Subject: Heat press for 400 x 600 mm transfers

Hello,

We supply small garment printers and need a bench heat press for trade use. It is a clamshell: a hot head closes down on a padded table. It must take 400 x 600 mm transfer sheets, which have a 5 mm unprinted margin. Sublimation needs 200 °C for about a minute, even to within 10 °C over the print. From cold it should be ready within 20 minutes.

Please allow for at least 3 kN of pressing force, on anything from thin film to goods 8 mm thick, adjustable without tools. One operator closes it by hand, with a pull of no more than 200 N. It has to stay shut by itself, time each pressing from the moment it closes, and sound when done. Once opened, the head must stay up unaided with at least 250 mm free at the front edge. The loose part of a shirt should hang off the front and sides of the table, clear of the base.

Benches are crowded. The press, with every position of its moving parts, must fit in 700 mm width, 800 mm depth (not counting the mains plug) and 950 mm height. Two people carry it, so 50 kg is the limit. It stands loose on the bench and must not tip when pulled shut. Expect 200 pressings a day for five years, indoors in a dry workshop.

Supply is 230 V from a 10 A socket, through our usual detachable lead with an IEC 60320 C13 connector.

We expect to sell 2,000 a year at a middle price. A steel fabricator will build it. Press tools for the steel parts won't pay at that number, and assembly is by hand with ordinary tools.

Regards,
Purchasing

# The design

**What the brief turns into**

The force is modest per area but large for one hand: 3 kN against a 200 N pull is 15 to 1. I size the steel for 3.4 kN. The head must also swing far, stay up, and press thin and thick goods alike.

**1. A toggle closes the head**

A plain lever at a constant 15 to 1 loses. A 250 mm front gap means about 154 mm of lift at the middle of the head, so the hand would travel 15 x 154 mm = 2.3 m.

Instead, a lever with a 180 mm crank pushes the head down through two 103 mm links. It moves the head fast at first and gains force as crank and links come into line. The lever turns 77° and the arm 36°.

The links stop 3° past the line, where the lever's nose lands on an adjustable bolt on the arm. At 3.4 kN the links carry about 5.0 kN, acting 180 x sin 3° = 9.4 mm past the pivot. That holds the lever shut with 47 N·m, and no latch is needed.

**2. The bench sets the lever's length**

The grip runs 509 mm from the pivot. At 600 mm its sweep would make the press about 813 mm deep, over the limit.

About 10° before the links line up, the pad carries roughly 2 kN and the ratio is 12.5 to 1, so the pull is 160 N before friction. This assumes that pad, play and frame give about 4.4 mm at 3 kN, which a test must confirm.

**3. The pressure screw moves both pivots**

A screw that shortens the links would leave the arm's hinge where it is. For 8 mm goods the arm would then stop 8/322 rad = 1.4° high, and the platen would meet the work on a slant.

So the arm's hinge and the lever's pivot both sit on a sleeve that slides on a post. An M12 screw draws the sleeve down, and the platen stays parallel at every setting. Travel is 12 mm, just under seven turns. The hinge pin runs in a 22 mm hole through the post, which ends the travel both ways.

The head also rocks 1° either way on its pin, front to back, to settle on the work.

**4. A C-frame that leaves the shirt free**

The base is 310 mm wide and starts 130 mm behind the pad's front edge, so cloth hangs off three sides. The load sits 341 mm in front of the column:

- Spine, 60 x 40 x 5 mm tube: 3.4 kN x 306 mm over 9,800 mm³ is about 106 MPa at the post's front face, even if the side rails carry nothing.
- Post, 70 x 50 x 4 mm tube: 3.4 kN x 341 mm over 16,000 mm³ is about 72 MPa at the foot.

Both are S235, which yields at 235 MPa. The welds there and the post's 22 mm hinge hole still need a fatigue sum for 250,000 pressings. Two cross bearers lift the table 32 mm above the base and leave room for its screws.

**5. Springs carry the head**

Two extension springs pull the arm's tail forward. With the head open, each is stretched 115 mm at 1.87 N/mm, about 215 N. On a 111 mm lever the pair gives 48 N·m, against about 39 N·m from head, guard, arm and lever. The lever's weight counts 1.7 times, through the links. Springs of the same length in 3.2 mm wire, at 1.5 N/mm, would give 38 N·m, too little, so the wire is 3.4 mm.

**6. A thin, ribbed platen**

A solid platen 25 mm thick would weigh about 16 kg and need 16.3 kg x 963 J/kgK x 185 K / 1,800 W = 27 minutes. The ribbed casting has an 8 mm skin, weighs about 6.6 kg and needs about 11 minutes before losses. Ribbing both castings also saves about 19 kg, without which the press would pass 50 kg.

The 1,800 W element is cast in, with runs 64 mm apart. It draws 7.8 A. Ceramic-fibre felt 10 mm thick lies behind the platen. Stainless spacers carry the load through it and slow the heat. Holes in cover and saddle are oversize, because the hot platen carries its screws outward, by 0.4 mm at the saddle and 1.1 mm at the cover's outer four.

The cover runs too hot to leave bare, so a guard stands 10 mm off its top, front and sides. It is 1 mm aluminium and weighs about 0.7 kg; in steel it would weigh 2.2 kg, which the springs would have to carry. It sits on four more of the stainless spacers, screwed to the cover and not to the hot platen. The earthed cover lies between it and the live parts.

The table carries an 8 mm silicone sponge pad, which laps it by 4 mm all round.

**7. Electrics behind, split by the column**

One folded housing makes two boxes with a slot for the column. Inlet and power switch are on the left; controller, relay and terminals are on the right. A magnet on the arm works a reed switch as the head closes, which starts the timer. A 260 °C thermal fuse on the platen backs up the relay.

**Making, at 2,000 a year**

- Frame, post, lever tube: stock sections; sleeve: seamless tube drawn to size. All are sawn, drilled and MIG welded. Sleeve bores are reamed after welding, so that heat doesn't move them.
- Cheeks, links, arm plates, saddle ears: laser-cut 5 mm S235 with reamed 10 mm bores.
- Lever bars: laser-cut S355, bent on the brake.
- Housing, back and platen cover: laser-cut sheet, 1.2 mm and 1 mm. Housing and platen cover are folded, and the housing is TIG welded.
- Guard: laser-cut 1 mm aluminium sheet, folded.
- Platen and table: gravity-die A356, with 2° draft, 5 mm ribs and a milled face.
- Pins and pressure screw: turned C45.
- Pad and felt: cut with a rule die.
- Grip and knob: moulded in EPDM and bakelite.
- Steel weldments and sheet parts are powder coated, with bores, threads, slides and earth points masked.

**Bought**

Element, controller with timer and buzzer, relay and heat sink, switches, C14 inlet with 10 A fuse, thermal fuse, thermocouple, glands, clips, fasteners and a hot-surface label.

**Assembly**

1. Weld and coat base, sleeve, arm, lever, saddle and housing.
2. Fit screw, nuts and knob to the sleeve; screw it down onto the post.
3. Pin the arm to the sleeve through the post.
4. Screw on the housing and fit its electrical units.
5. Pin on the lever, then the links.
6. Build the head, wiring it before its cover and guard go on, pin it to arm and links, and hook on the springs.
7. Screw on the table from below and bond the pad.
8. Snap the inlet into the back cover, wire up, close the back, and test earth, heat and lock.

**Check against the brief**

- Sheet size: met. The face is 403 x 602 mm; its 8 mm corner radii stay within the unprinted margin.
- 200 °C: met. The controller reaches 220 °C, and the open face loses at most about 0.9 kW of the 1,800 W. Evenness within 10 °C: to be tested.
- Ready in 20 minutes: about 11 before losses; to be tested.
- 3 kN: the frame is sized for 3.4 kN; to be proved by test.
- Goods to 8 mm: about 9 mm at 3 kN with the assumed give; to be tested. No tools: met.
- Pull of 200 N: 160 N before friction; to be tested.
- Stays shut: met by the 3° past centre.
- Timing and buzzer: provided; the reed switch must be tested at both ends of the height setting.
- Stays up: met, 48 against 39 N·m. Front gap: met, 302 mm at the lowest setting against 250 mm.
- Cloth clear of the base: met at front and sides.
- Size: met, within 700 x 800 x 950 mm. It is 640 mm wide over the guard, 723 mm deep over the lever's sweep, and 845 mm high at the top setting.
- Mass: about 41 of 50 kg by adding up volumes; met, to be weighed.
- Tipping: met. 200 N x 213 mm = 43 N·m against about 70 N·m from the weight.
- Supply: met, 7.8 of 10 A through a C14 inlet.
- Five years' duty, 250,000 pressings: to be tested. Greased pins run straight in mild steel without bushes, which saves parts but may wear; if they do, the bores need bushes. The spring hooks go from 215 to about 350 N at each closing, and their fatigue life must be worked out.
- Dry workshop: met; the steel is coated, plated or blackened, and the masked bores and slides are greased.
- No press tools for steel parts, hand assembly: met by the processes and steps above.
- Middle price: not costed; parts and labour must be priced before release.

**Trade-offs**

- On opening, the pad pushes the lever up once it passes centre, so the operator must keep hold of it. Before release it needs a damper that brakes it on opening only, tried by letting go at full pressure.
- The head levels only front to back; sideways it relies on the pad.
- Both castings are held near their middles, so pressure falls off towards the corners. Full-sheet prints must show whether the ribs have to be deeper.
- The guard is notched for saddle, arm and lead, and open at the rear. The saddle and the cover there stay bare and run hot, so the hot-surface label sits on the guard beside the notch. That doesn't prevent burns: before release these parts need shields of their own, not drawn yet, and the guard must be tested to stay cool enough to touch.

The model leaves off the hot-surface label. It doesn't have the damper yet either: its force, stroke and mountings have still to be worked out.

design.py (build123d, millimetres) builds the pieces and their assembly, and ends with product, the parts list, where each made piece names the folder of its shop programs. Its other words: bodies: what moves as one, the first standing still; joins: how the copies of a body hold; joints: a tree, each at 0 in the pose drawn; stops: copies that meet at the end of a range; loops: pins that close a linkage; couples: gears, screws, belts and cables; springs: their two ends; cables: drawn only; order: each copy with the way it comes from, and how far; show: about six seconds of the product at work; yearly: how many are made in a year; spec: the ratings, loads, sizes and flows of such a product. Part 1 of 2:

FILE: design.py
"""Clamshell heat press, 400 x 600, standing open. The operator is at -x, the column at +x."""
from math import acos, atan2, cos, degrees, radians, sin, sqrt, tan

from build123d import *


PLATE, STRIP, PLAY = 5, 3, 0.4  # steel plate, end bars and nose cap, side play at the pivots
BORE, PIN_D, PIN_END, PIN_CHAMFER, PIN_FLOAT = 10, 9.92, 2.5, 0.6, 0.5  # greased pins
CLIP_D, CLIP_T, GROOVE_W, WASHER_T = 8, 1, 1.1, 2  # DIN 6799 groove, ISO 7089 washer
M6_CLEAR, M6_CORE, M6_THREAD, M6_DRILLED, M8_CLEAR = 6.6, 5, 14, 17, 8.5
CLINCH_HOLE, M4_CLEAR, VENT_D, M6_WASHER, SPRING_WASHER = 5.4, 4.5, 6, 1.6, 1.5

# Base
BASE_FRONT, BASE_REAR, BASE_W, BASE_H = -75, 416, 310, 50
RAIL, RAIL_T, RAIL_Y = 40, 6, 154
RAIL_L, BASE_X = BASE_REAR - BASE_FRONT - 2 * STRIP, (BASE_FRONT + BASE_REAR) / 2
SPINE = dict(w=60, h=40, wall=5, r=6)
SPINE_Z = BASE_H - SPINE["h"] / 2
BEARER, BEARER_L, ACCESS_D = dict(w=32, h=32, wall=2.5, r=4), 290, 16
TABLE_SCREWS = (50, 88)

# Castings, pad and cover; heights in the head count from the working face
DEPTH, WIDTH, CORNER_R, DRAFT = 403, 602, 8, 2
RIB, BOSS_D = 5, 14
TABLE_H, PAD_T, PAD_LAP, PAD_R = 23, 8, 4, 1
TABLE_T, TABLE_RIBS = 7, (-195, -TABLE_SCREWS[1], TABLE_SCREWS[1], 195)
TABLE_Z = BASE_H + BEARER["h"] + TABLE_H
SQUEEZE = 1  # closing past touch, knob as drawn; at 3.4 kN play, frame and pad take up about 5
FACE_Z = TABLE_Z + PAD_T - SQUEEZE
PLATEN_H, PLATEN_T = 25, 8
ELEMENT_D, RUN_PITCH, TURN_IN, TURN_OUT, TRACK_W, TRACK_Z = 8, 64, 60, 238, 18, 16
ELEMENT_END, ELEMENT_R, TERMINAL_Z = (2.5 * RUN_PITCH, 22), 9, 24
SADDLE_SCREWS, COVER_SCREWS = (RUN_PITCH, TURN_IN), (2 * RUN_PITCH, TURN_OUT)
FUSE_AT, EARTH_AT, PROBE_AT = ((2 * RUN_PITCH, y) for y in (-20, 30, 100))
SEAT_D, SEAT_Z, M4_CORE, M4_THREAD, M4_DRILLED = 16, 15, 3.3, 7.5, 10
COVER_X, COVER_Y, COVER_H, COVER_Z, COVER_T = 415, 618, 27, 36, 1
SPACER_D, SPACER_WALL, SPACER_L = 12, 2.5, COVER_Z - COVER_T - PLATEN_H
SADDLE, SADDLE_T = 150, 6
SADDLE_HOLE, COVER_HOLE = 7.5, 8.5  # the hot platen carries its screws outward by 0.4 and 1.1
HEAD_GLAND, GLAND_HOLE = (165, 62), 20.5  # M20 gland
GUARD_STAND, GUARD_SCREWS, GUARD_NOTCH = SPACER_L + COVER_T, (160, 190), (-100, 170)  # notch: its front end and width

# Column: the sleeve carries both pivots and is drawn down the post by the pressure screw
COLUMN_X, COLUMN_TOP, SCREW_X = 341, 313, 362
SLEEVE, SLEEVE_L = dict(w=80, h=60, wall=4.7, r=6), 200  # seamless and greased
SLEEVE_Z, CAP_Z = COLUMN_TOP - PLATE - SLEEVE_L, COLUMN_TOP - PLATE
POST, POST_L, NUT_PLATE_T = dict(w=70, h=50, wall=4, r=6), 232, 12
LOWER, RAISE, SCREW_D, SCREW_PITCH, SCREW_CHAMFER = 6, 6, 12, 1.75, 1.2
COLLAR_D, COLLAR_T, SCREW_UP, SCREW_DOWN, RUN_OUT, END_PLAY, CAP_HOLE = 20, 4, 40, 34, 3, 0.2, 13.5
NUT_H, KNOB_D, KNOB_H, HUB_D, HUB_H, LOBES = 10.8, 48, 17, 25, 12, 6
INSERT_D, INSERT_L, INSERT_THREAD = 17, 17, 14
KNOB_Z = COLUMN_TOP + 2 * NUT_H

# Toggle, as (x, z): the lever turns on PIVOT, and links join its KNEE to the arm's WRIST
PIVOT, CRANK = Vector(221, 344.5), 180
HINGE, WRIST_H, LINK_L = Vector(322, 136), 56, 103
OPENING = 36
ROCK, PAST_CENTRE = 1, 3  # degrees: the head either way on its pin, and the toggle at its stop
WRIST = Vector(0, FACE_Z + WRIST_H) - HINGE  # from the hinge, arm down
SLEEVE_HOLE = HINGE - Vector(COLUMN_X, SLEEVE_Z)
POST_HOLE, POST_HOLE_D = HINGE - Vector(COLUMN_X, BASE_H - (RAISE - LOWER) / 2), BORE + RAISE + LOWER
LINK_W = 20
TUBE, TUBE_TAIL, NOSE = dict(w=40, h=40, wall=3, r=5), 55, 33
BAR_W, BAR_L, BAR_FOOT, BAR_CRANK, BAR_ANGLE, BAR_R = 22, 371, 11, (71, 121), 42, 10
NOSE_MITRE = 40
GRIP_D, GRIP_L, CORE_D, CORE_WALL = 30, 100, 16, 3.5
LINK_Y = TUBE["w"] / 2 + PLATE + PLAY
ARM_Y = LINK_Y + PLATE + PLAY
TAIL_L, TAIL_ANGLE = 114, 22
ARM_TAIL = Vector(0, -TAIL_L).rotate(Axis.Z, TAIL_ANGLE)
TIE_AT, TIE_D, TIE_WALL = Vector(-97, 39), 25, 2.5
MAGNET_AT = Vector(-40, 24)
STUD_D, STUD_L, STUD_HEAD, STUD_HEAD_T, ANCHOR_X = BORE, 43, 16, 3, -25
STUD_HOLE, HOOK_SEAT_D, HOOK_SEAT_W = STUD_D + 0.2, 8.6, 3.8
SPRING = dict(wire=3.4, outer=28, active_coils=48, free_length=216)
SPRING_Y, STOP_W, STOP_T, STOP_RISE, STOP_OFFSET = 52, 26, 8, 25, 8
ANCHOR_Y = SPINE["w"] / 2 - SPINE["wall"]
HOOK_SEATS = [SPRING_Y - y - HOOK_SEAT_W / 2 for y in (ARM_Y, ANCHOR_Y)]

# Rear housing
BOX_FRONT, BOX_BROW, BOX_REAR, BOX_FLOOR, BOX_KNEE, BOX_TOP = 260, 324, 415, BASE_H + M6_WASHER, 146, 314
BOX_W, SLOT_W, SILL_Z, SHEET, BROW_R = 310, 96, 128, 1.2, 5
FLANGE, FLOOR_LIP = 16, 10
BOX_Y, SLOPE = (BOX_W + SLOT_W) / 4, degrees(atan2(BOX_BROW - BOX_FRONT, BOX_TOP - BOX_KNEE))
BOX_SIDE = [(BOX_REAR, BOX_FLOOR + FLANGE), (BOX_REAR, BOX_FLOOR), (BOX_FRONT, BOX_FLOOR), (BOX_FRONT, BOX_KNEE),
            (BOX_BROW, BOX_TOP), (BOX_REAR, BOX_TOP), (BOX_REAR, BOX_TOP - FLANGE)]
BOX_RADII = [SHEET, SHEET, BROW_R, BROW_R, SHEET]
PANEL_UP, CONTROLLER_CUT = 118, (45, 45)  # IEC 61554 cut-out for a 48 x 48 instrument
SWITCH_CUT, INLET_CUT, INLET_Z = (30, 22), (31.5, 27.5), 110  # IEC 60320 C14 inlet
FLOOR_SCREWS, FLOOR_SCREW_Y = (280, 392), 135
BACK_SCREWS = [(s * BOX_Y + y, z) for s in (-1, 1) for y in (-38, 38) for z in (BOX_FLOOR + 9, BOX_TOP - 9)]
SINK_AT, SINK_FEET, SINK_H, RELAY_HOLES = (366, -92), 66, 45, 47.6
BLOCK_AT, EARTH_STUD_AT, BACK_STUD_AT, LUG_T = (304, -102), (278, -72), (80, 150), 0.8
COVER_STUD_AT, RAIL_EARTH_X = (118, 72), 335
FLOOR_NUTS = [(SINK_AT[0] + s * SINK_FEET / 2, SINK_AT[1]) for s in (-1, 1)] + [BLOCK_AT]
GLAND_UP, GLAND_Y, GROMMET_AT, GROMMET_HOLE, REED_HOLE = 44, -88, (397, 190), 12, 8.5

UP = (Align.CENTER, Align.CENTER, Align.MIN)
DOWN = (Align.CENTER, Align.CENTER, Align.MAX)
SIDES = (-1, 1)


def corners(x, y):
    return [(i * x, j * y) for i in SIDES for j in SIDES]


def at(point, y=0):
    """A point of the side view, in space."""
    return Vector(point.X, y, point.Y)


def elbow(a, from_a, b, from_b):
    """The point at these distances from a and b, on the right of the way from a to b."""
    span = b - a
    fold = acos((from_a**2 + span.length**2 - from_b**2) / (2 * from_a * span.length))
    return a + span.normalized().rotate(Axis.Z, -degrees(fold)) * from_a


def rise(way):
    """Degrees above the level, looking toward the operator."""
    return degrees(atan2(way.Y, -way.X))


WRIST_OPEN = HINGE + WRIST.rotate(Axis.Z, -OPENING)
WRIST_SHUT = elbow(PIVOT, (Vector(CRANK, 0) + Vector(LINK_L, 0).rotate(Axis.Z, PAST_CENTRE)).length, HINGE, WRIST.length)
KNEE, KNEE_SHUT = elbow(PIVOT, CRANK, WRIST_OPEN, LINK_L), elbow(WRIST_SHUT, LINK_L, PIVOT, CRANK)
LEVER_OPEN, LEVER_SHUT, ARM_SHUT = rise(KNEE - PIVOT), rise(KNEE_SHUT - PIVOT), rise(WRIST_SHUT - HINGE) - rise(WRIST)
STROKE = LEVER_SHUT - LEVER_OPEN
ANCHOR, HOOK = Vector(ANCHOR_X, SPINE_Z), HINGE + ARM_TAIL.rotate(Axis.Z, -OPENING)
SPRING_WAY, SPRING_L = (HOOK - ANCHOR).normalized(), (HOOK - ANCHOR).length + HOOK_SEAT_D + SPRING["wire"]
SPRING_ENDS = [(ANCHOR + HOOK + SPRING_WAY * s * SPRING_L) / 2 for s in SIDES]
PIN_SPANS = {"pivot": TUBE["w"] + 2 * (PLAY + PLATE), "knee": 2 * (LINK_Y + PLATE), "arm": 2 * (ARM_Y + PLATE)}

ARM = Pos(at(HINGE)) * Rot(Y=OPENING)
HEAD = ARM * Pos(at(WRIST)) * Rot(Y=-ROCK) * Pos(Z=-WRIST_H)
LEVER = Pos(at(PIVOT)) * Rot(Y=LEVER_OPEN)
HANDLE = LEVER * Pos(X=-CRANK) * Rot(Y=-BAR_ANGLE)
NOSE_END = Pos(X=-CRANK - NOSE) * Rot(Y=-90 - NOSE_MITRE)
STOP = (ARM * Rot(Y=-ARM_SHUT) * Pos(at(PIVOT - HINGE)) * Rot(Y=LEVER_SHUT)  # where the lever's nose lands on the arm
        * NOSE_END * Pos(-STOP_OFFSET, 0, STRIP) * Rot(Y=180))
SLOPE_FOOT = Pos(BOX_FRONT, 0, BOX_KNEE) * Rot(Y=SLOPE - 90)  # x runs up the housing's slope, z out of it
CONTROLLER, SWITCH = (SLOPE_FOOT * Pos(PANEL_UP, s * BOX_Y) for s in SIDES)
BOX_GLAND, TOP_GLAND = SLOPE_FOOT * Pos(GLAND_UP, GLAND_Y), HEAD * Pos(*HEAD_GLAND, COVER_Z)
INLET = Pos(BOX_REAR + SHEET, BOX_Y, INLET_Z) * Rot(Y=90)
FLOOR = Pos(Z=BOX_FLOOR + SHEET)
RELAY, BLOCK = FLOOR * Pos(*SINK_AT, SINK_H), FLOOR * Pos(BLOCK_AT)
REED = Pos(at(HINGE + MAGNET_AT, -SLOT_W / 2)) * Rot(X=-90)
FUSE, PLATEN_EARTH, PROBE = (HEAD * Pos(*p, SEAT_Z) for p in (FUSE_AT, EARTH_AT, PROBE_AT))
BOX_EARTH, BACK_EARTH = FLOOR * Pos(EARTH_STUD_AT) * Rot(Z=180), Pos(BOX_REAR, *BACK_STUD_AT) * Rot(Y=-90)
COVER_EARTH = HEAD * Pos(*COVER_STUD_AT, COVER_Z - COVER_T) * Rot(X=180)
RAIL_EARTH = Pos(RAIL_EARTH_X, -FLOOR_SCREW_Y, BASE_H) * Rot(Z=90)
EARTHS = [PLATEN_EARTH, BOX_EARTH, BACK_EARTH, COVER_EARTH, RAIL_EARTH]
EARTH_STUDS = [(BOX_EARTH, SHEET), (BACK_EARTH, SHEET), (COVER_EARTH, COVER_T)]


def box_tube(plane, length, w, h, wall, r):
    with BuildPart() as tube:
        with BuildSketch(plane):
            RectangleRounded(w, h, r)
            RectangleRounded(w - 2 * wall, h - 2 * wall, r - wall, mode=Mode.SUBTRACT)
        extrude(amount=length)
    return tube.part


def ring(outside, bore, length):
    with BuildPart() as part:
        Cylinder(outside / 2, length, align=UP)
        Hole(bore / 2)
    return part.part


# ---- Base

def make_end_bar():
    with BuildPart() as bar:
        Box(STRIP, BASE_W, BASE_H)
    return bar.part


def rail_holes(side):
    return [(x - BASE_X, side * (FLOOR_SCREW_Y - RAIL_Y), 0) for x in FLOOR_SCREWS]


def side_rail(side):
    """Angle section with its heel on the x axis and its upper leg turned inward."""
    with BuildPart() as rail:
        with BuildSketch(Plane.YZ):
            heel = (Align.MAX if side > 0 else Align.MIN, Align.MAX)
            Rectangle(RAIL, RAIL_T, align=heel)
            Rectangle(RAIL_T, RAIL, align=heel)
        extrude(amount=RAIL_L / 2, both=True)
        with Locations(rail_holes(side)):
            Hole(3)
    return rail.part


RAIL_EARTH_HOLE = (RAIL_EARTH_X - BASE_X, RAIL_Y - FLOOR_SCREW_Y, 0)


def make_right_rail():
    with BuildPart() as rail:
        add(side_rail(-1))
        with Locations(RAIL_EARTH_HOLE):
            Hole(2)
    return rail.part


def make_left_rail():
    return side_rail(1)


def make_spine():
    with BuildPart() as spine:
        add(box_tube(Plane.YZ.offset(-RAIL_L / 2), RAIL_L, **SPINE))
        with Locations(Pos(X=ANCHOR_X - BASE_X) * Rot(X=90)):
            Hole(STUD_HOLE / 2)
        Cylinder(VENT_D / 2, SPINE["h"], align=DOWN, mode=Mode.SUBTRACT)
    return spine.part


def make_bearer():
    with BuildPart() as bearer:
        add(box_tube(Plane.XZ.offset(-BEARER_L / 2), BEARER_L, **BEARER))
        with Locations([(0, s * TABLE_SCREWS[1]) for s in SIDES]):
            Hole(M6_CLEAR / 2)
            Cylinder(ACCESS_D / 2, BEARER["h"], align=DOWN, mode=Mode.SUBTRACT)
    return bearer.part


def make_post():
    """The hinge pin crosses it in a wide hole, which ends the sleeve's travel both ways."""
    with BuildPart() as post:
        add(box_tube(Plane.XY, POST_L, **POST))
        with Locations(Pos(at(POST_HOLE)) * Rot(X=90)):
            Hole(POST_HOLE_D / 2)
    return post.part


def make_nut_plate():
    with BuildPart() as plate:
        with BuildSketch():
            RectangleRounded(POST["w"] - POST["wall"], POST["h"] - POST["wall"], 4)
            with Locations((SCREW_X - COLUMN_X, 0)):
                Circle(SCREW_D / 2, mode=Mode.SUBTRACT)
        extrude(amount=NUT_PLATE_T)
    return plate.part


def make_spring_stud():
    with BuildPart() as stud:
        Cylinder(STUD_D / 2, STUD_L, align=UP)
        with Locations((0, 0, STUD_L)):
            Cylinder(STUD_HEAD / 2, STUD_HEAD_T, align=UP)
        with Locations([(0, 0, z) for z in HOOK_SEATS]):  # the hook lies in the first on the arm, in the second on the spine
            add(ring(STUD_HEAD, HOOK_SEAT_D, HOOK_SEAT_W), mode=Mode.SUBTRACT)
    return stud.part


# ---- Column

def make_sleeve():
    with BuildPart() as sleeve:
        add(box_tube(Plane.XY, SLEEVE_L, **SLEEVE))
        with Locations(Pos(at(SLEEVE_HOLE)) * Rot(X=90)):
            Hole(BORE / 2)
    return sleeve.part


def make_column_cap():
    with BuildPart() as cap:
        with BuildSketch():
            RectangleRounded(SLEEVE["w"], SLEEVE["h"], 3)
            with Locations((SCREW_X - COLUMN_X, 0)):
                Circle(CAP_HOLE / 2, mode=Mode.SUBTRACT)
        extrude(amount=PLATE)
    return cap.part


def make_cheek():
    """Reaches from the sleeve's front to the lever's pivot, its origin."""
    root = COLUMN_X - SLEEVE["w"] / 2 - PIVOT.X
    top, chin = (Vector(-20, h).rotate(Axis.Z, -LEVER_OPEN) for h in (17, -24))
    with BuildPart() as cheek:
        with BuildSketch() as side:
            Polygon(top, chin, (root, -115), (root, -42), align=None)
            fillet(side.vertices().sort_by(Axis.X)[:2], 3)
            Circle(BORE / 2, mode=Mode.SUBTRACT)
        extrude(amount=PLATE)
    return cheek.part


def make_open_stop():
    with BuildPart() as stop:
        Box(30, TUBE["w"] + 2 * PLAY, PLATE)
    return stop.part


def make_pressure_screw():
    """The collar under the column's cap lifts the sleeve; the nuts above the cap draw it down."""
    with BuildPart() as screw:
        with Locations((0, 0, -SCREW_DOWN)):
            Cylinder(SCREW_D / 2, SCREW_DOWN + SCREW_UP, align=UP)
        chamfer(screw.edges().filter_by(GeomType.CIRCLE), SCREW_CHAMFER)
        Cylinder(COLLAR_D / 2, COLLAR_T, align=DOWN)
    return screw.part


def make_knob():
    with BuildPart() as knob:
        with BuildSketch(Plane.XY.offset(HUB_H)) as star:
            Circle(KNOB_D / 2)
            with PolarLocations(KNOB_D / 2 + 3, LOBES):
                Circle(8, mode=Mode.SUBTRACT)
            fillet(star.vertices(), 2)
        extrude(amount=KNOB_H, taper=1.5)
        with BuildSketch(Plane.XZ.shift_origin((0, 0, HUB_H + KNOB_H))):
            with BuildLine():
                dome = TangentArc((0, 0), (KNOB_D / 2, -4.5), tangent=(1, 0))
                Polyline(dome @ 1, (KNOB_D, -4.5), (KNOB_D, 1), (0, 1), (0, 0))
            make_face()
        revolve(axis=Axis.Z, mode=Mode.SUBTRACT)
        Cone(HUB_D / 2 - 0.3, HUB_D / 2, HUB_H, align=UP)
        Cylinder(INSERT_D / 2, INSERT_L, align=UP, mode=Mode.SUBTRACT)
    return knob.part


# ---- Lever, links and arm

def make_lever_tube():
    with BuildPart() as tube:
        add(box_tube(Plane.YZ.offset(TUBE_TAIL), -2 * CRANK, **TUBE))
        split(bisect_by=Plane(NOSE_END), keep=Keep.BOTTOM)
        with Locations([Pos(X=x) * Rot(X=90) for x in (0, -CRANK)]):
            Hole(BORE / 2)
    return tube.part


def make_nose_cap():
    with BuildPart() as cap:
        with BuildSketch():
            RectangleRounded(TUBE["h"] / cos(radians(NOSE_MITRE)), TUBE["w"], TUBE["r"])
        extrude(amount=STRIP)
    return cap.part


BAR_LINE = [(0, -BAR_FOOT), (0, BAR_CRANK[0]), ((GRIP_L - TUBE["w"]) / 2, BAR_CRANK[1]), ((GRIP_L - TUBE["w"]) / 2, BAR_L)]


def make_lever_bar():
    """Cranked flat bar; the origin is the middle of the knee pin's hole."""
    with BuildPart() as bar:
        with BuildLine(Plane.YZ) as middle:
            FilletPolyline(*BAR_LINE, radius=BAR_R + PLATE / 2)
        with BuildSketch(Plane.XY.offset(-BAR_FOOT)):
            Rectangle(BAR_W, PLATE)
        sweep(path=middle.wire())
        with Locations(Pos(0, *BAR_LINE[-1]) * Rot(X=90)):
            Cylinder(BAR_W / 2, PLATE)
            Hole(M8_CLEAR / 2)
        with Locations(Rot(X=90)):
            Hole(BORE / 2)
    return bar.part


def make_grip_core():
    return ring(CORE_D, CORE_D - 2 * CORE_WALL, GRIP_L)


def make_grip():
    with BuildPart() as grip:
        Cylinder(GRIP_D / 2, GRIP_L - 2 * PLAY)
        fillet(grip.edges().filter_by(GeomType.CIRCLE), 3)
        Hole(CORE_D / 2 - 0.25)  # stretched over its core
    return grip.part


def make_link():
    with BuildPart() as link:
        with BuildSketch():
            SlotCenterToCenter(LINK_L, LINK_W)
            with GridLocations(LINK_L, 0, 2, 1):
                Circle(BORE / 2, mode=Mode.SUBTRACT)
        extrude(amount=PLATE)
    return link.part


def make_arm_plate():
    """About the hinge. The saddle rocks up to its lower edge, and a spring pulls its tail forward."""
    low = WRIST.Y - WRIST_H + COVER_Z + SADDLE_T + SADDLE / 2 * tan(radians(ROCK))
    tip, top = WRIST.X - SADDLE / 2 - 10, low + 40
    tail = [ARM_TAIL + Vector(s * 13, -12).rotate(Axis.Z, TAIL_ANGLE) for s in SIDES]
    with BuildPart() as plate:
        with BuildSketch() as side:
            Polygon((tip, low), (-80, low), (-18, -14), *tail, (20, 12), (-65, top), (WRIST.X, top), (tip, low + 18), align=None)
            fillet(side.vertices(), 6)
            with Locations((0, 0), WRIST):
                Circle(BORE / 2, mode=Mode.SUBTRACT)
            with Locations(ARM_TAIL):
                Circle(STUD_HOLE / 2, mode=Mode.SUBTRACT)
            with Locations(TIE_AT):
                Circle(VENT_D / 2, mode=Mode.SUBTRACT)
        extrude(amount=PLATE)
    return plate.part


def make_arm_tie():
    return ring(TIE_D, TIE_D - 2 * TIE_WALL, 2 * ARM_Y)


def make_stop_bridge():
    with BuildPart() as bridge:
        Box(STOP_W, 2 * ARM_Y, STOP_T, align=UP)
        Hole(4)
    return bridge.part


def groove_at(span):
    return span / 2 + WASHER_T + PIN_FLOAT


def pin(span):
    """Grooved at both ends for a clip behind a washer."""
    with BuildPart() as part:
        Cylinder(PIN_D / 2, 2 * (groove_at(span) + GROOVE_W + PIN_END))
        chamfer(part.edges().filter_by(GeomType.CIRCLE), PIN_CHAMFER)
        with Locations((0, 0, groove_at(span)), (0, 0, -groove_at(span) - GROOVE_W)):
            add(ring(2 * PIN_D, CLIP_D, GROOVE_W), mode=Mode.SUBTRACT)
    return part.part


def make_pivot_pin():
    return pin(PIN_SPANS["pivot"])


def make_knee_pin():
    return pin(PIN_SPANS["knee"])


def make_arm_pin():
    return pin(PIN_SPANS["arm"])

# ---- Table and head

def ribbed_plate(height, floor, ribs_x, ribs_y, bosses):
    """A casting with its working face on z = 0; rim, ribs and bosses end level at its back."""
    def bays(ribs, size):
        walls = [-size / 2 + RIB / 2 + 1, *ribs, size / 2 - RIB / 2 - 1]
        return [((a + b) / 2, b - a - RIB) for a, b in zip(walls, walls[1:])]

    with BuildPart() as plate:
        with BuildSketch():
            RectangleRounded(DEPTH, WIDTH, CORNER_R)
        extrude(amount=height, taper=DRAFT)
        with BuildSketch(Plane.XY.offset(height).reverse()):
            for x, long in bays(ribs_x, DEPTH):
                for y, wide in bays(ribs_y, WIDTH):
                    with Locations((x, y)):
                        RectangleRounded(long, wide, 5)
        extrude(amount=height - floor, taper=DRAFT, mode=Mode.SUBTRACT)
        fillet(plate.edges().filter_by_position(Axis.Z, floor - 0.1, floor + 0.1), 3)
        with Locations([(x, y, floor) for x, y in bosses]):
            Cone(BOSS_D / 2 + 1, BOSS_D / 2, height - floor, align=UP)
    return plate.part

def blind_thread(d, core, thread, drilled):
    """The room of a tapped hole, down from z = 0 to the drill's point."""
    with BuildPart() as hole:
        Cylinder(d / 2, thread, align=DOWN)
        Cylinder(core / 2, drilled, align=DOWN)
        with Locations((0, 0, -drilled)):
            Cone(0, core / 2, core / 2 / tan(radians(70)), align=DOWN)
    return hole.part


M6_HOLE, M4_HOLE = blind_thread(6, M6_CORE, M6_THREAD, M6_DRILLED), blind_thread(4, M4_CORE, M4_THREAD, M4_DRILLED)
PLATEN_BOSSES, PLATEN_SEATS = corners(*SADDLE_SCREWS) + corners(*COVER_SCREWS), [FUSE_AT, EARTH_AT, PROBE_AT]


def table_casting():
    return ribbed_plate(TABLE_H, TABLE_T, [s * TABLE_SCREWS[0] for s in SIDES], TABLE_RIBS, corners(*TABLE_SCREWS))


def make_table():
    with BuildPart() as table:
        add(table_casting())
        with Locations([(x, y, TABLE_H) for x, y in corners(*TABLE_SCREWS)]):
            add(M6_HOLE, mode=Mode.SUBTRACT)
    return table.part


def make_pad():  # silicone sponge
    with BuildPart() as pad:
        with BuildSketch():
            RectangleRounded(DEPTH + 2 * PAD_LAP, WIDTH + 2 * PAD_LAP, PAD_R)
        extrude(amount=PAD_T)
    return pad.part


def element_run(start):
    """Six runs on each half of the platen, from y = start round to y = -start."""
    x, y = ELEMENT_END[0], start
    with BuildLine() as run:
        for turn in (TURN_OUT, TURN_IN, TURN_OUT, TURN_IN, TURN_OUT):
            straight = Line((x, y, PLATEN_T), (x, turn, PLATEN_T))
            x, y = x - RUN_PITCH, turn
            TangentArc(straight @ 1, (x, y, PLATEN_T), tangent=straight % 1)
        mirror(about=Plane.XZ)
        Line((x, y, PLATEN_T), (x, -y, PLATEN_T))
    return run.wire()


def make_element():
    x, y = ELEMENT_END
    mouth = PLATEN_T + ELEMENT_R + 3
    with BuildPart() as element:
        with BuildLine() as path:
            add(element_run(y + ELEMENT_R))
            for s in SIDES:
                bend = TangentArc((x, s * (y + ELEMENT_R), PLATEN_T), (x, s * y, PLATEN_T + ELEMENT_R), tangent=(0, -s, 0))
                Line(bend @ 1, (x, s * y, mouth))
        with BuildSketch(Plane((x, y, mouth))):
            Circle(ELEMENT_D / 2)
        sweep(path=path.wire())
        with Locations([(x, s * y, mouth) for s in SIDES]):
            Cylinder(1.5, TERMINAL_Z - mouth, align=UP)
    return element.part


def platen_casting():
    """With a raised track for the element, collars at its ends, and seats for fuse, earth and probe."""
    x, y = ELEMENT_END
    with BuildPart() as casting:
        add(ribbed_plate(PLATEN_H, PLATEN_T, [s * SADDLE_SCREWS[0] for s in SIDES], [], PLATEN_BOSSES))
        with BuildSketch(Plane((x, y, PLATEN_T), x_dir=(1, 0, 0), z_dir=(0, -1, 0))) as track:
            Trapezoid(TRACK_W, TRACK_Z - PLATEN_T, 65, align=(Align.CENTER, Align.MIN))
            Trapezoid(TRACK_W + 3, 1, 15, align=(Align.CENTER, Align.MIN))
            fillet(track.vertices().filter_by_position(Axis.Y, 0.1, TRACK_Z), 2)
        sweep(path=element_run(y))
        with Locations([(x, s * y, PLATEN_T) for s in SIDES]):
            Cone(12, 9, ELEMENT_R + 1, align=UP)
        with Locations([(*p, PLATEN_T) for p in PLATEN_SEATS]):
            Cone(SEAT_D / 2 + 1, SEAT_D / 2, SEAT_Z - PLATEN_T, align=UP)
    return casting.part


def make_platen():
    with BuildPart() as platen:
        add(platen_casting())
        add(make_element(), mode=Mode.SUBTRACT)
        with Locations([(*p, PLATEN_H) for p in PLATEN_BOSSES]):
            add(M6_HOLE, mode=Mode.SUBTRACT)
        with Locations([(*p, SEAT_Z) for p in PLATEN_SEATS]):
            add(M4_HOLE, mode=Mode.SUBTRACT)
    return platen.part


def make_insulation():
    with BuildPart() as mat:  # ceramic-fibre felt
        with BuildSketch():
            RectangleRounded(DEPTH, WIDTH, CORNER_R)
            with Locations(PLATEN_BOSSES + corners(*GUARD_SCREWS)):  # spacers, and the nuts of the guard
                Circle(SPACER_D / 2 + 0.25, mode=Mode.SUBTRACT)
            with Locations((146, 40)):  # wiring bay
                RectangleRounded(80, 180, CORNER_R, mode=Mode.SUBTRACT)
        extrude(amount=SPACER_L)
    return mat.part


COVER_RELIEF, COVER_SEAM = 2.5, 0.2  # corner reliefs and seams


def folded_tray(x, y, h):
    """Open downward, with its top on z = 0."""
    with BuildPart() as tray:
        for plane, span, length in ((Plane.XZ, x, y), (Plane.YZ, y, x)):
            with BuildSketch(plane):
                with Locations((0, -h)):
                    RectangleRounded(span, 2 * h, 2 * COVER_T)
                    RectangleRounded(span - 2 * COVER_T, 2 * (h - COVER_T), COVER_T, mode=Mode.SUBTRACT)
                    Rectangle(span, h, align=(Align.CENTER, Align.MAX), mode=Mode.SUBTRACT)
            extrude(amount=length / 2 - COVER_RELIEF, both=True)
        with Locations([(s * (x - COVER_T) / 2, 0, -h) for s in SIDES]):  # front and rear close the corners
            Box(COVER_T, y, h - 3, align=UP)
        with Locations([(0, s * (y - COVER_T) / 2, -h) for s in SIDES]):
            Box(x - 2 * (COVER_T + COVER_SEAM), COVER_T, h - 3, align=UP)
    return tray.part


def make_cover():
    with BuildPart() as cover:
        add(folded_tray(COVER_X, COVER_Y, COVER_H))
        with Locations(corners(*GUARD_SCREWS)):
            Hole(CLINCH_HOLE / 2)
        with Locations(PLATEN_BOSSES):
            Hole(COVER_HOLE / 2)
        with Locations(COVER_STUD_AT):
            Hole(M4_CLEAR / 2)
        with Locations(HEAD_GLAND):
            Hole(GLAND_HOLE / 2)
    return cover.part


def make_guard():
    """Stands off the cover's top, front and sides; notched for saddle, arm and lead, and open at the rear."""
    with BuildPart() as guard:
        add(folded_tray(COVER_X + 2 * GUARD_STAND, COVER_Y + 2 * GUARD_STAND, COVER_H + GUARD_STAND))
        for front, wide in ((COVER_X / 2, 2 * COVER_Y), GUARD_NOTCH):
            with Locations((front, 0, 0)):
                Box(COVER_X, wide, 4 * COVER_H, align=(Align.MIN, Align.CENTER, Align.CENTER), mode=Mode.SUBTRACT)
        with Locations(corners(*GUARD_SCREWS)):
            Hole(M4_CLEAR / 2)
    return guard.part


def make_spacer():  # a heat break between platen and cover, and between cover and guard
    return ring(SPACER_D, SPACER_D - 2 * SPACER_WALL, SPACER_L)


def make_saddle():
    with BuildPart() as saddle:
        with BuildSketch():
            RectangleRounded(SADDLE, SADDLE, 10)
            with Locations(corners(*SADDLE_SCREWS)):
                Circle(SADDLE_HOLE / 2, mode=Mode.SUBTRACT)
        extrude(amount=SADDLE_T)
    return saddle.part


def make_saddle_ear():
    foot = COVER_Z + SADDLE_T - WRIST_H
    with BuildPart() as ear:
        with BuildSketch() as side:
            Polygon((-65, foot), (65, foot), (65, foot + 6), (12, 15), (-12, 15), (-65, foot + 6), align=None)
            fillet(side.vertices().group_by(Axis.Y)[-1], 15)
            Circle(BORE / 2, mode=Mode.SUBTRACT)
        extrude(amount=PLATE)
    return ear.part


# ---- Rear housing; its pieces are drawn in the press's own x and z

def housing_side(inset):
    """The housing from the side: its outer skin, or one sheet further in."""
    with BuildSketch() as side:
        Polygon(*BOX_SIDE[-2:0:-1], align=None)
        for corner, radius in zip(BOX_SIDE[1:], BOX_RADII):
            fillet(side.vertices().sort_by_distance((*corner, 0))[0], radius + SHEET)
        if inset:
            offset(amount=-inset)
            with Locations((BOX_REAR, (BOX_FLOOR + BOX_TOP) / 2)):  # the opening between the flanges
                Rectangle(2 * inset, BOX_TOP - BOX_FLOOR - 2 * FLANGE, align=(Align.MAX, Align.CENTER))
    return side.sketch


def make_housing():
    """Floor, front, slope and top of both boxes from one sheet, slotted for the column."""
    with BuildPart() as housing:
        with BuildSketch(Plane.XZ):
            add(housing_side(0))
            add(housing_side(SHEET), mode=Mode.SUBTRACT)
        extrude(amount=BOX_W / 2, both=True)
        with Locations((BOX_FRONT, 0, SILL_Z), (BOX_FRONT + FLOOR_LIP, 0, BOX_FLOOR)):
            Box(BOX_REAR, SLOT_W, BOX_TOP, align=(Align.MIN, Align.CENTER, Align.MIN), mode=Mode.SUBTRACT)
        for place, size in ((CONTROLLER, CONTROLLER_CUT), (SWITCH, SWITCH_CUT), (RAIL_EARTH * Pos(0, 7, M6_WASHER), (14, 30))):
            with Locations(place):
                Box(*size, 4 * SHEET, mode=Mode.SUBTRACT)
        holes = {GLAND_HOLE: [BOX_GLAND], M4_CLEAR: [BOX_EARTH],
                 M6_CLEAR: [FLOOR * Pos(x, s * FLOOR_SCREW_Y) for x in FLOOR_SCREWS for s in SIDES],
                 CLINCH_HOLE: [FLOOR * Pos(p) for p in FLOOR_NUTS] + [Pos(BOX_REAR, *p) * Rot(Y=90) for p in BACK_SCREWS]}
        for d, places in holes.items():
            with Locations(places):
                Hole(d / 2, 2 * SHEET)
    return housing.part


def housing_wall(*holes):
    with BuildPart() as wall:
        with BuildSketch():
            add(housing_side(SHEET))
            for place, d in holes:
                with Locations(place):
                    Circle(d / 2, mode=Mode.SUBTRACT)
        extrude(amount=SHEET)
    return wall.part


def make_outer_wall():
    return housing_wall()


def make_left_inner_wall():
    return housing_wall((GROMMET_AT, GROMMET_HOLE))


def make_right_inner_wall():
    return housing_wall((GROMMET_AT, GROMMET_HOLE), (HINGE + MAGNET_AT, REED_HOLE))


def make_back_cover():
    with BuildPart() as cover:
        with BuildSketch():
            with Locations((0, (BOX_FLOOR + BOX_TOP) / 2)):
                RectangleRounded(BOX_W, BOX_TOP - BOX_FLOOR - 2 * SHEET, 2)
            with Locations(*BACK_SCREWS, BACK_STUD_AT):
                Circle(M4_CLEAR / 2, mode=Mode.SUBTRACT)
            with Locations((BOX_Y, INLET_Z)):
                Rectangle(*INLET_CUT, rotation=90, mode=Mode.SUBTRACT)
            with Locations((-BOX_Y, 85), (-BOX_Y, 280)), GridLocations(0, 8, 1, 3):
                SlotOverall(60, 3, mode=Mode.SUBTRACT)  # vents for the relay
        extrude(amount=SHEET)
    return cover.part


def make_lift_spring():
    eye = (HOOK_SEAT_D + SPRING["wire"]) / 2
    with BuildPart() as spring:
        add(ring(SPRING["outer"], SPRING["outer"] - 2 * SPRING["wire"], SPRING_L))
        with Locations([Pos(Z=z) * Rot(X=90) for z in (eye, SPRING_L - eye)]):  # where the studs lie in its hooks
            Hole(STUD_D / 2)
    return spring.part


# ---- Bought parts

def hexagon(flats, height, bore=0):
    with BuildPart() as part:
        Cylinder(flats / sqrt(3), height, align=UP)
        chamfer(part.edges().filter_by(GeomType.CIRCLE), min(flats / 14, height / 4))
        with BuildSketch():
            RegularPolygon(flats / 2 - 0.005, 6, major_radius=False)
        extrude(amount=height, mode=Mode.INTERSECT)
        if bore:
            Hole(bore / 2)
    return part.part


def hex_bolt(d, length, flats, head):
    with BuildPart() as bolt:
        add(hexagon(flats, head))
        Cylinder(d / 2, length, align=DOWN)
    return bolt.part


def socket_screw(length, d=6, head_d=10, key=5):
    with BuildPart() as screw:
        Cylinder(head_d / 2, d, align=UP)
        Cylinder(d / 2, length, align=DOWN)
        with BuildSketch(Plane.XY.offset(d)):
            RegularPolygon(key / 2, 6, major_radius=False)
        extrude(amount=-0.55 * d, mode=Mode.SUBTRACT)
    return screw.part


def pan_screw(d, length, head_d, head):
    with BuildPart() as screw:
        Cylinder(head_d / 2, head, align=UP)
        fillet(screw.edges().sort_by(Axis.Z)[-1], head / 2)
        Cylinder(d / 2, length, align=DOWN)
        with Locations([Pos(Z=head) * Rot(Z=a) for a in (0, 90)]):
            Box(d, 0.8, head, mode=Mode.SUBTRACT)
    return screw.part


def make_clip():
    with BuildPart() as clip:
        add(ring(2 * CLIP_D, CLIP_D, CLIP_T))
        Box(CLIP_D, 6.5, 4 * CLIP_T, align=(Align.MIN, Align.CENTER, Align.CENTER), mode=Mode.SUBTRACT)
    return clip.part


def make_grip_nut():
    with BuildPart() as nut:
        add(hexagon(13, 6.8, 8))
        add(ring(12, 8, 9.2))
    return nut.part


def make_knob_insert():
    with BuildPart() as insert:
        Cylinder(INSERT_D / 2, INSERT_L, align=UP)
        Cylinder(SCREW_D / 2, INSERT_THREAD, align=UP, mode=Mode.SUBTRACT)
    return insert.part


TAB_L, BEZEL_T = 6, 7
CONTROLLER_TABS = [(x, y, -70) for y in (-14, 14) for x in (-15, -5, 5, 15)]  # L, N, relay; probe, start
SWITCH_TABS = [(x, y, -26) for x, y in corners(6, 5)]  # L and N in, L and N out
INLET_TABS = [(8, -7, -26), (8, 7, -26), (-4, 0, -26)]  # L, N, earth
RELAY_POSTS = [(x, y, 25) for x, y in corners(14, 22)]
BLOCK_POSTS = [(x, y, 17) for x, y in corners(6, 10)]
FUSE_TABS, LUG_TIP, PROBE_TIP = [(0, s * 14, 5) for s in SIDES], (0, 14, 1.5 * LUG_T), (0, 0, 8)
REED_TABS = [(s * 2, 0, -26) for s in SIDES]


def panel_unit(bezel, cut, tabs):
    """A unit that snaps into a panel at z = 0: bezel, body, two barbs and its terminals."""
    with BuildPart() as unit:
        Box(*bezel, align=UP)
        Box(cut[0] - PLAY, cut[1] - PLAY, -tabs[0][2] - TAB_L, align=DOWN)
        with BuildSketch(Plane.XZ.shift_origin((0, 0, -SHEET))):
            Trapezoid(cut[0] + 1, 6, 80, rotation=180, align=(Align.CENTER, Align.MIN))
        extrude(amount=4, both=True)
        with Locations(tabs):
            Box(0.8, 4.8, TAB_L, align=UP)
    return unit.part


def make_controller():
    with BuildPart() as unit:
        add(panel_unit((48, 48, BEZEL_T), CONTROLLER_CUT, CONTROLLER_TABS))
        with Locations((-14, 0, BEZEL_T)), GridLocations(0, 10, 1, 4):
            Box(9, 7, 1.5, align=UP)
    return unit.part


def make_display():
    with BuildPart() as display:
        Box(17, 36, 0.6, align=UP)
    return display.part


def make_controller_hood():
    with BuildPart() as hood:
        Box(56, 56, 12, align=UP)
        fillet(hood.edges().filter_by_position(Axis.Z, 1, 12), 1.5)
        Box(48, 48, 10, align=UP, mode=Mode.SUBTRACT)
        Box(46, 40, 12, align=UP, mode=Mode.SUBTRACT)  # open over display and keys
    return hood.part


def make_power_switch():
    with BuildPart() as switch:
        add(panel_unit((33, 25, 2), SWITCH_CUT, SWITCH_TABS))
        with BuildSketch(Plane.XZ):
            Polygon((-12, 2), (12, 2), (12, 7), (-12, 3), align=None)
        extrude(amount=9, both=True)
    return switch.part


def make_mains_inlet():
    with BuildPart() as inlet:
        add(panel_unit((35, 31, 2.5), INLET_CUT, INLET_TABS))
        with Locations((-4, 0, -14)):
            Box(16.5, 24.5, 17, align=UP, mode=Mode.SUBTRACT)
            with Locations((2, -7), (2, 7), (-2, 0)):
                Box(4, 2, 13, align=UP)
    return inlet.part


def make_heat_sink():
    with BuildPart() as sink:
        with Locations((0, 0, SINK_H)):
            Box(50, 60, 8, align=DOWN)
        with GridLocations(9.6, 0, 6, 1):
            Box(2, 60, SINK_H, align=UP)
        with GridLocations(SINK_FEET, 0, 2, 1):
            Box(16, 60, 2, align=UP)
            Hole(M4_CLEAR / 2)
        with GridLocations(0, RELAY_HOLES, 1, 2):
            Hole(2)
    return sink.part


def make_relay():
    with BuildPart() as relay:
        Box(45, 58, 23, align=UP)
        with Locations((0, 0, 3)), GridLocations(0, RELAY_HOLES, 1, 2):
            Box(11, 11, 20, align=UP, mode=Mode.SUBTRACT)
            Hole(2.25)
        with Locations(RELAY_POSTS):
            Cylinder(4, 2, align=DOWN)
    return relay.part


def make_terminal_block():
    with BuildPart() as block:
        Box(22, 32, 15, align=UP)
        with Locations((0, 0, 15)):
            CounterBoreHole(M4_CLEAR / 2, 4.5, 13)
        with Locations(BLOCK_POSTS):
            Cylinder(2.5, 2, align=DOWN)
    return block.part


def make_reed_switch():
    with BuildPart() as reed:
        add(hex_bolt(8, 22, 13, 5))
        with Locations(REED_TABS):
            Cylinder(0.6, 4, align=UP)
    return reed.part


def make_thermal_fuse():
    with BuildPart() as fuse:
        Cylinder(8, 10, align=UP)
        Cylinder(2, 6, align=DOWN)
        with Locations((0, 0, FUSE_TABS[1][2])):
            Box(4.8, 2 * FUSE_TABS[1][1], 0.8)
    return fuse.part


def make_probe():
    with BuildPart() as probe:
        add(hex_bolt(4, 6, 8, 4))
        Cylinder(2, PROBE_TIP[2], align=UP)
    return probe.part


def make_earth_lug():
    with BuildPart() as lug:
        with BuildSketch():
            Circle(4)
            Rectangle(4, LUG_TIP[1], align=(Align.CENTER, Align.MIN))
            Circle(2.15, mode=Mode.SUBTRACT)
        extrude(amount=LUG_T)
    return lug.part


SLEEVING_D, GLAND_L, GLAND_THREAD = 13, 22, 8


def make_gland():
    with BuildPart() as gland:
        Cylinder(11.5, GLAND_L, align=UP)
        fillet(gland.edges().sort_by(Axis.Z)[-1], 4)
        add(hex_bolt(20, GLAND_THREAD, 24, 4))
        Hole(SLEEVING_D / 2)
    return gland.part


def make_grommet():
    with BuildPart() as grommet:
        Cylinder(GROMMET_HOLE / 2, SHEET)
        with Locations([(0, 0, s * (SHEET / 2 + 0.75)) for s in SIDES]):
            Cylinder(GROMMET_HOLE / 2 + 1.5, 1.5)
        Hole(4)
    return grommet.part


# ---- Places

def across(point, y):
    """Stands a piece that is drawn in x and y in the side view, from y toward the viewer."""
    return Pos(at(Vector(point), y)) * Rot(X=90)


def plate_pair(point, inner):
    return [across(point, -inner), across(point, inner + PLATE)]


def outward(point, y):
    """On both sides of the press, with z pointing away from its middle."""
    return [Pos(at(Vector(point), s * y)) * Rot(X=-90 * s) for s in SIDES]


PINS = [(PIVOT, PIN_SPANS["pivot"]), (KNEE, PIN_SPANS["knee"]), (HINGE, PIN_SPANS["arm"]), (WRIST_OPEN, PIN_SPANS["arm"])]

if __name__ == "__main__":
    stud, spacer, clip, gland, lug = make_spring_stud(), make_spacer(), make_clip(), make_gland(), make_earth_lug()
    big_nut, thin_nut, panel_screw = hexagon(18, NUT_H, SCREW_D), hexagon(13, 4, 8), pan_screw(4, 6, 8, 3.1)
    spring_washer, clinch_nut = ring(14, 6.4, SPRING_WASHER), ring(7.9, 4, 2) + Pos(Z=-0.9) * ring(CLINCH_HOLE, 4, 0.9)
    cover_seats = [HEAD * Pos(*p, COVER_Z) for p in corners(*COVER_SCREWS)]
    guard_seats = [HEAD * Pos(*p, COVER_Z) for p in corners(*GUARD_SCREWS)]
    saddle_seats = [HEAD * Pos(*p, COVER_Z + SADDLE_T) for p in corners(*SADDLE_SCREWS)]
    washer, grip_ends = ring(12, 6.4, M6_WASHER), outward((0, BAR_L), GRIP_L / 2 + PLATE)
    table_seats = [Pos(*p, TABLE_Z - TABLE_H - BEARER["wall"]) * Rot(X=180) for p in corners(*TABLE_SCREWS)]
    box_feet = [Pos(x, s * FLOOR_SCREW_Y) for x in FLOOR_SCREWS for s in SIDES]
    assembly = Compound(children=[
        Pos(BASE_X, 0, SPINE_Z) * make_spine(),  # Spine-1
        *[Pos(BASE_X + s * (RAIL_L + STRIP) / 2, 0, BASE_H / 2) * make_end_bar() for s in SIDES],  # End bar
        Pos(BASE_X, -RAIL_Y, BASE_H) * make_right_rail(),  # Right rail-1

        Pos(BASE_X, RAIL_Y, BASE_H) * make_left_rail(),  # Left rail-1
        *[Pos(s * TABLE_SCREWS[0], 0, BASE_H + BEARER["h"] / 2) * make_bearer() for s in SIDES],  # Bearer
        Pos(COLUMN_X, 0, BASE_H) * make_post(),  # Post-1
        Pos(COLUMN_X, 0, BASE_H + POST_L) * make_nut_plate(),  # Nut plate-1
        *[p * stud for p in outward(ANCHOR, ANCHOR_Y) + outward(HOOK, ARM_Y)],  # Spring stud
        Pos(Z=TABLE_Z) * Rot(X=180) * make_table(),  # Table-1
        *[p * spring_washer for p in cover_seats + saddle_seats + table_seats],  # Conical washer
        *[p * Pos(Z=SPRING_WASHER) * socket_screw(16) for p in table_seats],  # Table screw
        Pos(Z=TABLE_Z) * make_pad(),  # Pad-1
        Pos(COLUMN_X, 0, SLEEVE_Z) * make_sleeve(),  # Sleeve-1
        Pos(COLUMN_X, 0, CAP_Z) * make_column_cap(),  # Column cap-1

        *[p * make_cheek() for p in plate_pair(PIVOT, TUBE["w"] / 2 + PLAY)],  # Cheek
        LEVER * Pos(TUBE_TAIL - 10, 0, -(TUBE["h"] + PLATE) / 2) * make_open_stop(),  # Open stop-1
        Pos(SCREW_X, 0, CAP_Z - END_PLAY) * make_pressure_screw(),  # Pressure screw-1
        Pos(SCREW_X, 0, COLUMN_TOP) * big_nut,  # Thrust nut-1
        Pos(SCREW_X, 0, COLUMN_TOP + NUT_H) * Rot(Z=-20) * big_nut,  # Jam nut-1
        Pos(SCREW_X, 0, KNOB_Z) * make_knob_insert(),  # Knob insert-1
        Pos(SCREW_X, 0, KNOB_Z) * Rot(Z=15) * make_knob(),  # Knob-1
        LEVER * make_lever_tube(),  # Lever tube-1
        LEVER * NOSE_END * make_nose_cap(),  # Nose cap-1
        *[HANDLE * Rot(Z=a) * Pos(Y=(TUBE["w"] + PLATE) / 2) * make_lever_bar() for a in (180, 0)],  # Lever bar
        HANDLE * across((0, BAR_L), GRIP_L / 2) * make_grip_core(),  # Grip core-1
        HANDLE * across((0, BAR_L), 0) * make_grip(),  # Grip-1
        HANDLE * grip_ends[0] * Rot(Z=10) * hex_bolt(8, 120, 13, 5.3),  # Grip bolt-1
        HANDLE * grip_ends[1] * make_grip_nut(),  # Grip nut-1
        *[p * Rot(Z=-rise(KNEE - WRIST_OPEN)) * make_link() for p in plate_pair((KNEE + WRIST_OPEN) / 2, LINK_Y)],  # Link
        *[ARM * p * make_arm_plate() for p in plate_pair((0, 0), ARM_Y)],  # Arm plate
        ARM * across(TIE_AT, ARM_Y) * make_arm_tie(),  # Arm tie-1
        STOP * Pos(Z=-STOP_RISE - STOP_T) * make_stop_bridge(),  # Stop bridge-1
        STOP * Pos(Z=-5.3) * hex_bolt(8, 30, 13, 5.3),  # Stop bolt-1
        STOP * Pos(Z=-STOP_RISE) * thin_nut,  # Thin nut-1
        ARM * across(MAGNET_AT, -ARM_Y - PLATE) * Cylinder(5, 3, align=UP),  # Magnet-1
        across(PIVOT, 0) * make_pivot_pin(),  # Pivot pin-1
        across(KNEE, 0) * make_knee_pin(),  # Knee pin-1
        *[across(p, 0) * make_arm_pin() for p in (HINGE, WRIST_OPEN)],  # Arm pin
        *[p * ring(20, 10.5, WASHER_T) for point, span in PINS for p in outward(point, span / 2 + PIN_FLOAT)],  # Pin washer
        *[p * clip for point, span in PINS for p in outward(point, groove_at(span))],  # Clip
        *[Pos(at(SPRING_ENDS[0], s * SPRING_Y)) * Rot(Y=rise(SPRING_WAY) - 90) * Rot(Z=180) * make_lift_spring() for s in SIDES],  # Lift spring
        HEAD * make_platen(),  # Platen-1
        HEAD * make_element(),  # Element-1
        FUSE * make_thermal_fuse(),  # Thermal fuse-1
        PROBE * make_probe(),  # Probe-1
        *[p * ring(8, 4.3, LUG_T) for p in EARTHS],  # Toothed washer
        *[p * Pos(Z=LUG_T) * lug for p in EARTHS],  # Earth lug
        *[p * Pos(Z=2 * LUG_T) * socket_screw(8, d=4, head_d=7, key=3) for p in (PLATEN_EARTH, RAIL_EARTH)],  # Earth screw
        HEAD * Pos(Z=PLATEN_H) * make_insulation(),  # Insulation-1
        *[HEAD * Pos(*p, PLATEN_H) * spacer for p in PLATEN_BOSSES],  # Spacer
        HEAD * Pos(Z=COVER_Z) * make_cover(),  # Cover-1
        *[p * Pos(Z=SPRING_WASHER) * socket_screw(25) for p in cover_seats],  # Cover screw
        *[p * spacer for p in guard_seats],  # Spacer
        HEAD * Pos(Z=COVER_Z + GUARD_STAND) * make_guard(),  # Guard-1
        *[p * Pos(Z=GUARD_STAND) * pan_screw(4, 16, 8, 3.1) for p in guard_seats],  # Guard screw
        HEAD * Pos(Z=COVER_Z) * make_saddle(),  # Saddle-1
        *[HEAD * p * make_saddle_ear() for p in plate_pair((0, WRIST_H), TUBE["w"] / 2)],  # Saddle ear
        *[p * Pos(Z=SPRING_WASHER) * socket_screw(30) for p in saddle_seats],  # Saddle screw
        make_housing(),  # Housing-1
        *[across((0, 0), y) * make_outer_wall() for y in (SHEET - BOX_W / 2, BOX_W / 2)],  # Outer wall
        across((0, 0), -SLOT_W / 2) * make_right_inner_wall(),  # Right inner wall-1
        across((0, 0), SLOT_W / 2 + SHEET) * make_left_inner_wall(),  # Left inner wall-1
        *[Pos(Z=BASE_H) * p * washer for p in box_feet],  # Housing washer
        *[FLOOR * p * socket_screw(10) for p in box_feet],  # Housing screw
        Plane.YZ.offset(BOX_REAR).location * make_back_cover(),  # Back cover-1
        *[Pos(BOX_REAR - SHEET, *p) * Rot(Y=-90) * clinch_nut for p in BACK_SCREWS],  # Clinch nut
        *[Pos(*p, BOX_FLOOR) * Rot(X=180) * clinch_nut for p in FLOOR_NUTS],  # Clinch nut
        *[p * Pos(Z=-COVER_T) * Rot(X=180) * clinch_nut for p in guard_seats],  # Clinch nut
        *[Pos(BOX_REAR + SHEET, *p) * Rot(Y=90) * panel_screw for p in BACK_SCREWS],  # Panel screw
        *[FLOOR * Pos(*p, 2) * panel_screw for p in FLOOR_NUTS],  # Panel screw
        CONTROLLER * make_controller(),  # Controller-1
        CONTROLLER * Pos(9, 0, BEZEL_T) * make_display(),  # Display-1
        CONTROLLER * make_controller_hood(),  # Controller hood-1
        SWITCH * make_power_switch(),  # Power switch-1
        INLET * make_mains_inlet(),  # Mains inlet-1
        FLOOR * Pos(SINK_AT) * make_heat_sink(),  # Heat sink-1
        RELAY * make_relay(),  # Relay-1
        *[RELAY * Pos(0, s * RELAY_HOLES / 2, 3) * pan_screw(4, 10, 8, 3.1) for s in SIDES],  # Relay screw
        BLOCK * make_terminal_block(),  # Terminal block-1
        *[p * Pos(Z=-t) * Rot(X=180) * pan_screw(4, 10, 8, 3.1) for p, t in EARTH_STUDS],  # Earth stud
        *[p * Pos(Z=2 * LUG_T) * hexagon(7, 3.2, 4) for p, _ in EARTH_STUDS],  # Earth nut
        REED * make_reed_switch(),  # Reed switch-1
        REED * Pos(Z=-SHEET - 4) * thin_nut,  # Thin nut-2
        *[p * gland for p in (TOP_GLAND, BOX_GLAND)],  # Gland
        *[p * Pos(Z=-t - 3) * hexagon(24, 3, 20) for p, t in ((TOP_GLAND, COVER_T), (BOX_GLAND, SHEET))],  # Gland nut
        *[p * make_grommet() for p in outward(GROMMET_AT, (SLOT_W + SHEET) / 2)],  # Grommet
    ])


# ---- Wiring

def via(body, place, point, way):
    """A point of a cable and its direction there, given in a part's own coordinates."""
    spot = (place * Pos(point)).position
    return [body, list(spot), list((place * Pos(point) * Pos(way)).position - spot)]


def leaves(place, point, body="frame"):
    return via(body, place, point, (0, 0, 1 if point[2] > 0 else -1))


def lands(place, point, body="frame"):
    return via(body, place, point, (0, 0, -1 if point[2] > 0 else 1))


def to_head(x, y):
    """Out of the right box, in a slack loop under the arm, and down through the cover."""
    return [via("frame", BOX_GLAND, (x, y, -GLAND_THREAD), (0, 0, 1)), via("frame", BOX_GLAND, (x, y, GLAND_L), (0, 0, 1)),
            via("head", HEAD, (240 - x, -46, 15 - y), (0, 1, -0.5)), via("head", HEAD, (241 - x, -4, 5 - y), (0, 1, 0)),
            via("head", HEAD, (238 - x, 44, 15 - y), (0, 1, 0.7)), via("head", HEAD, (230 - x, HEAD_GLAND[1] + y, 58), (-0.2, 0, 1)),
            via("head", HEAD, (197, HEAD_GLAND[1] + y, 92 - x), (-1, 0, 0)),
            via("head", TOP_GLAND, (x, y, GLAND_L), (0, 0, -1)), via("head", TOP_GLAND, (x, y, -4), (0, 0, -1))]


def crossing(x, z):
    """From the left box to the right one, behind the column."""
    return [via("frame", Pos(at(Vector(GROMMET_AT))), (x, s * (SLOT_W / 2 + 6), z), (0, -1, 0)) for s in (1, -1)]


def wire(colour, *through, d=2.6):
    return {"d": d, "finish": colour + " plastic", "through": list(through)}


ELEMENT_TIPS = [(ELEMENT_END[0], s * ELEMENT_END[1], TERMINAL_Z) for s in SIDES]
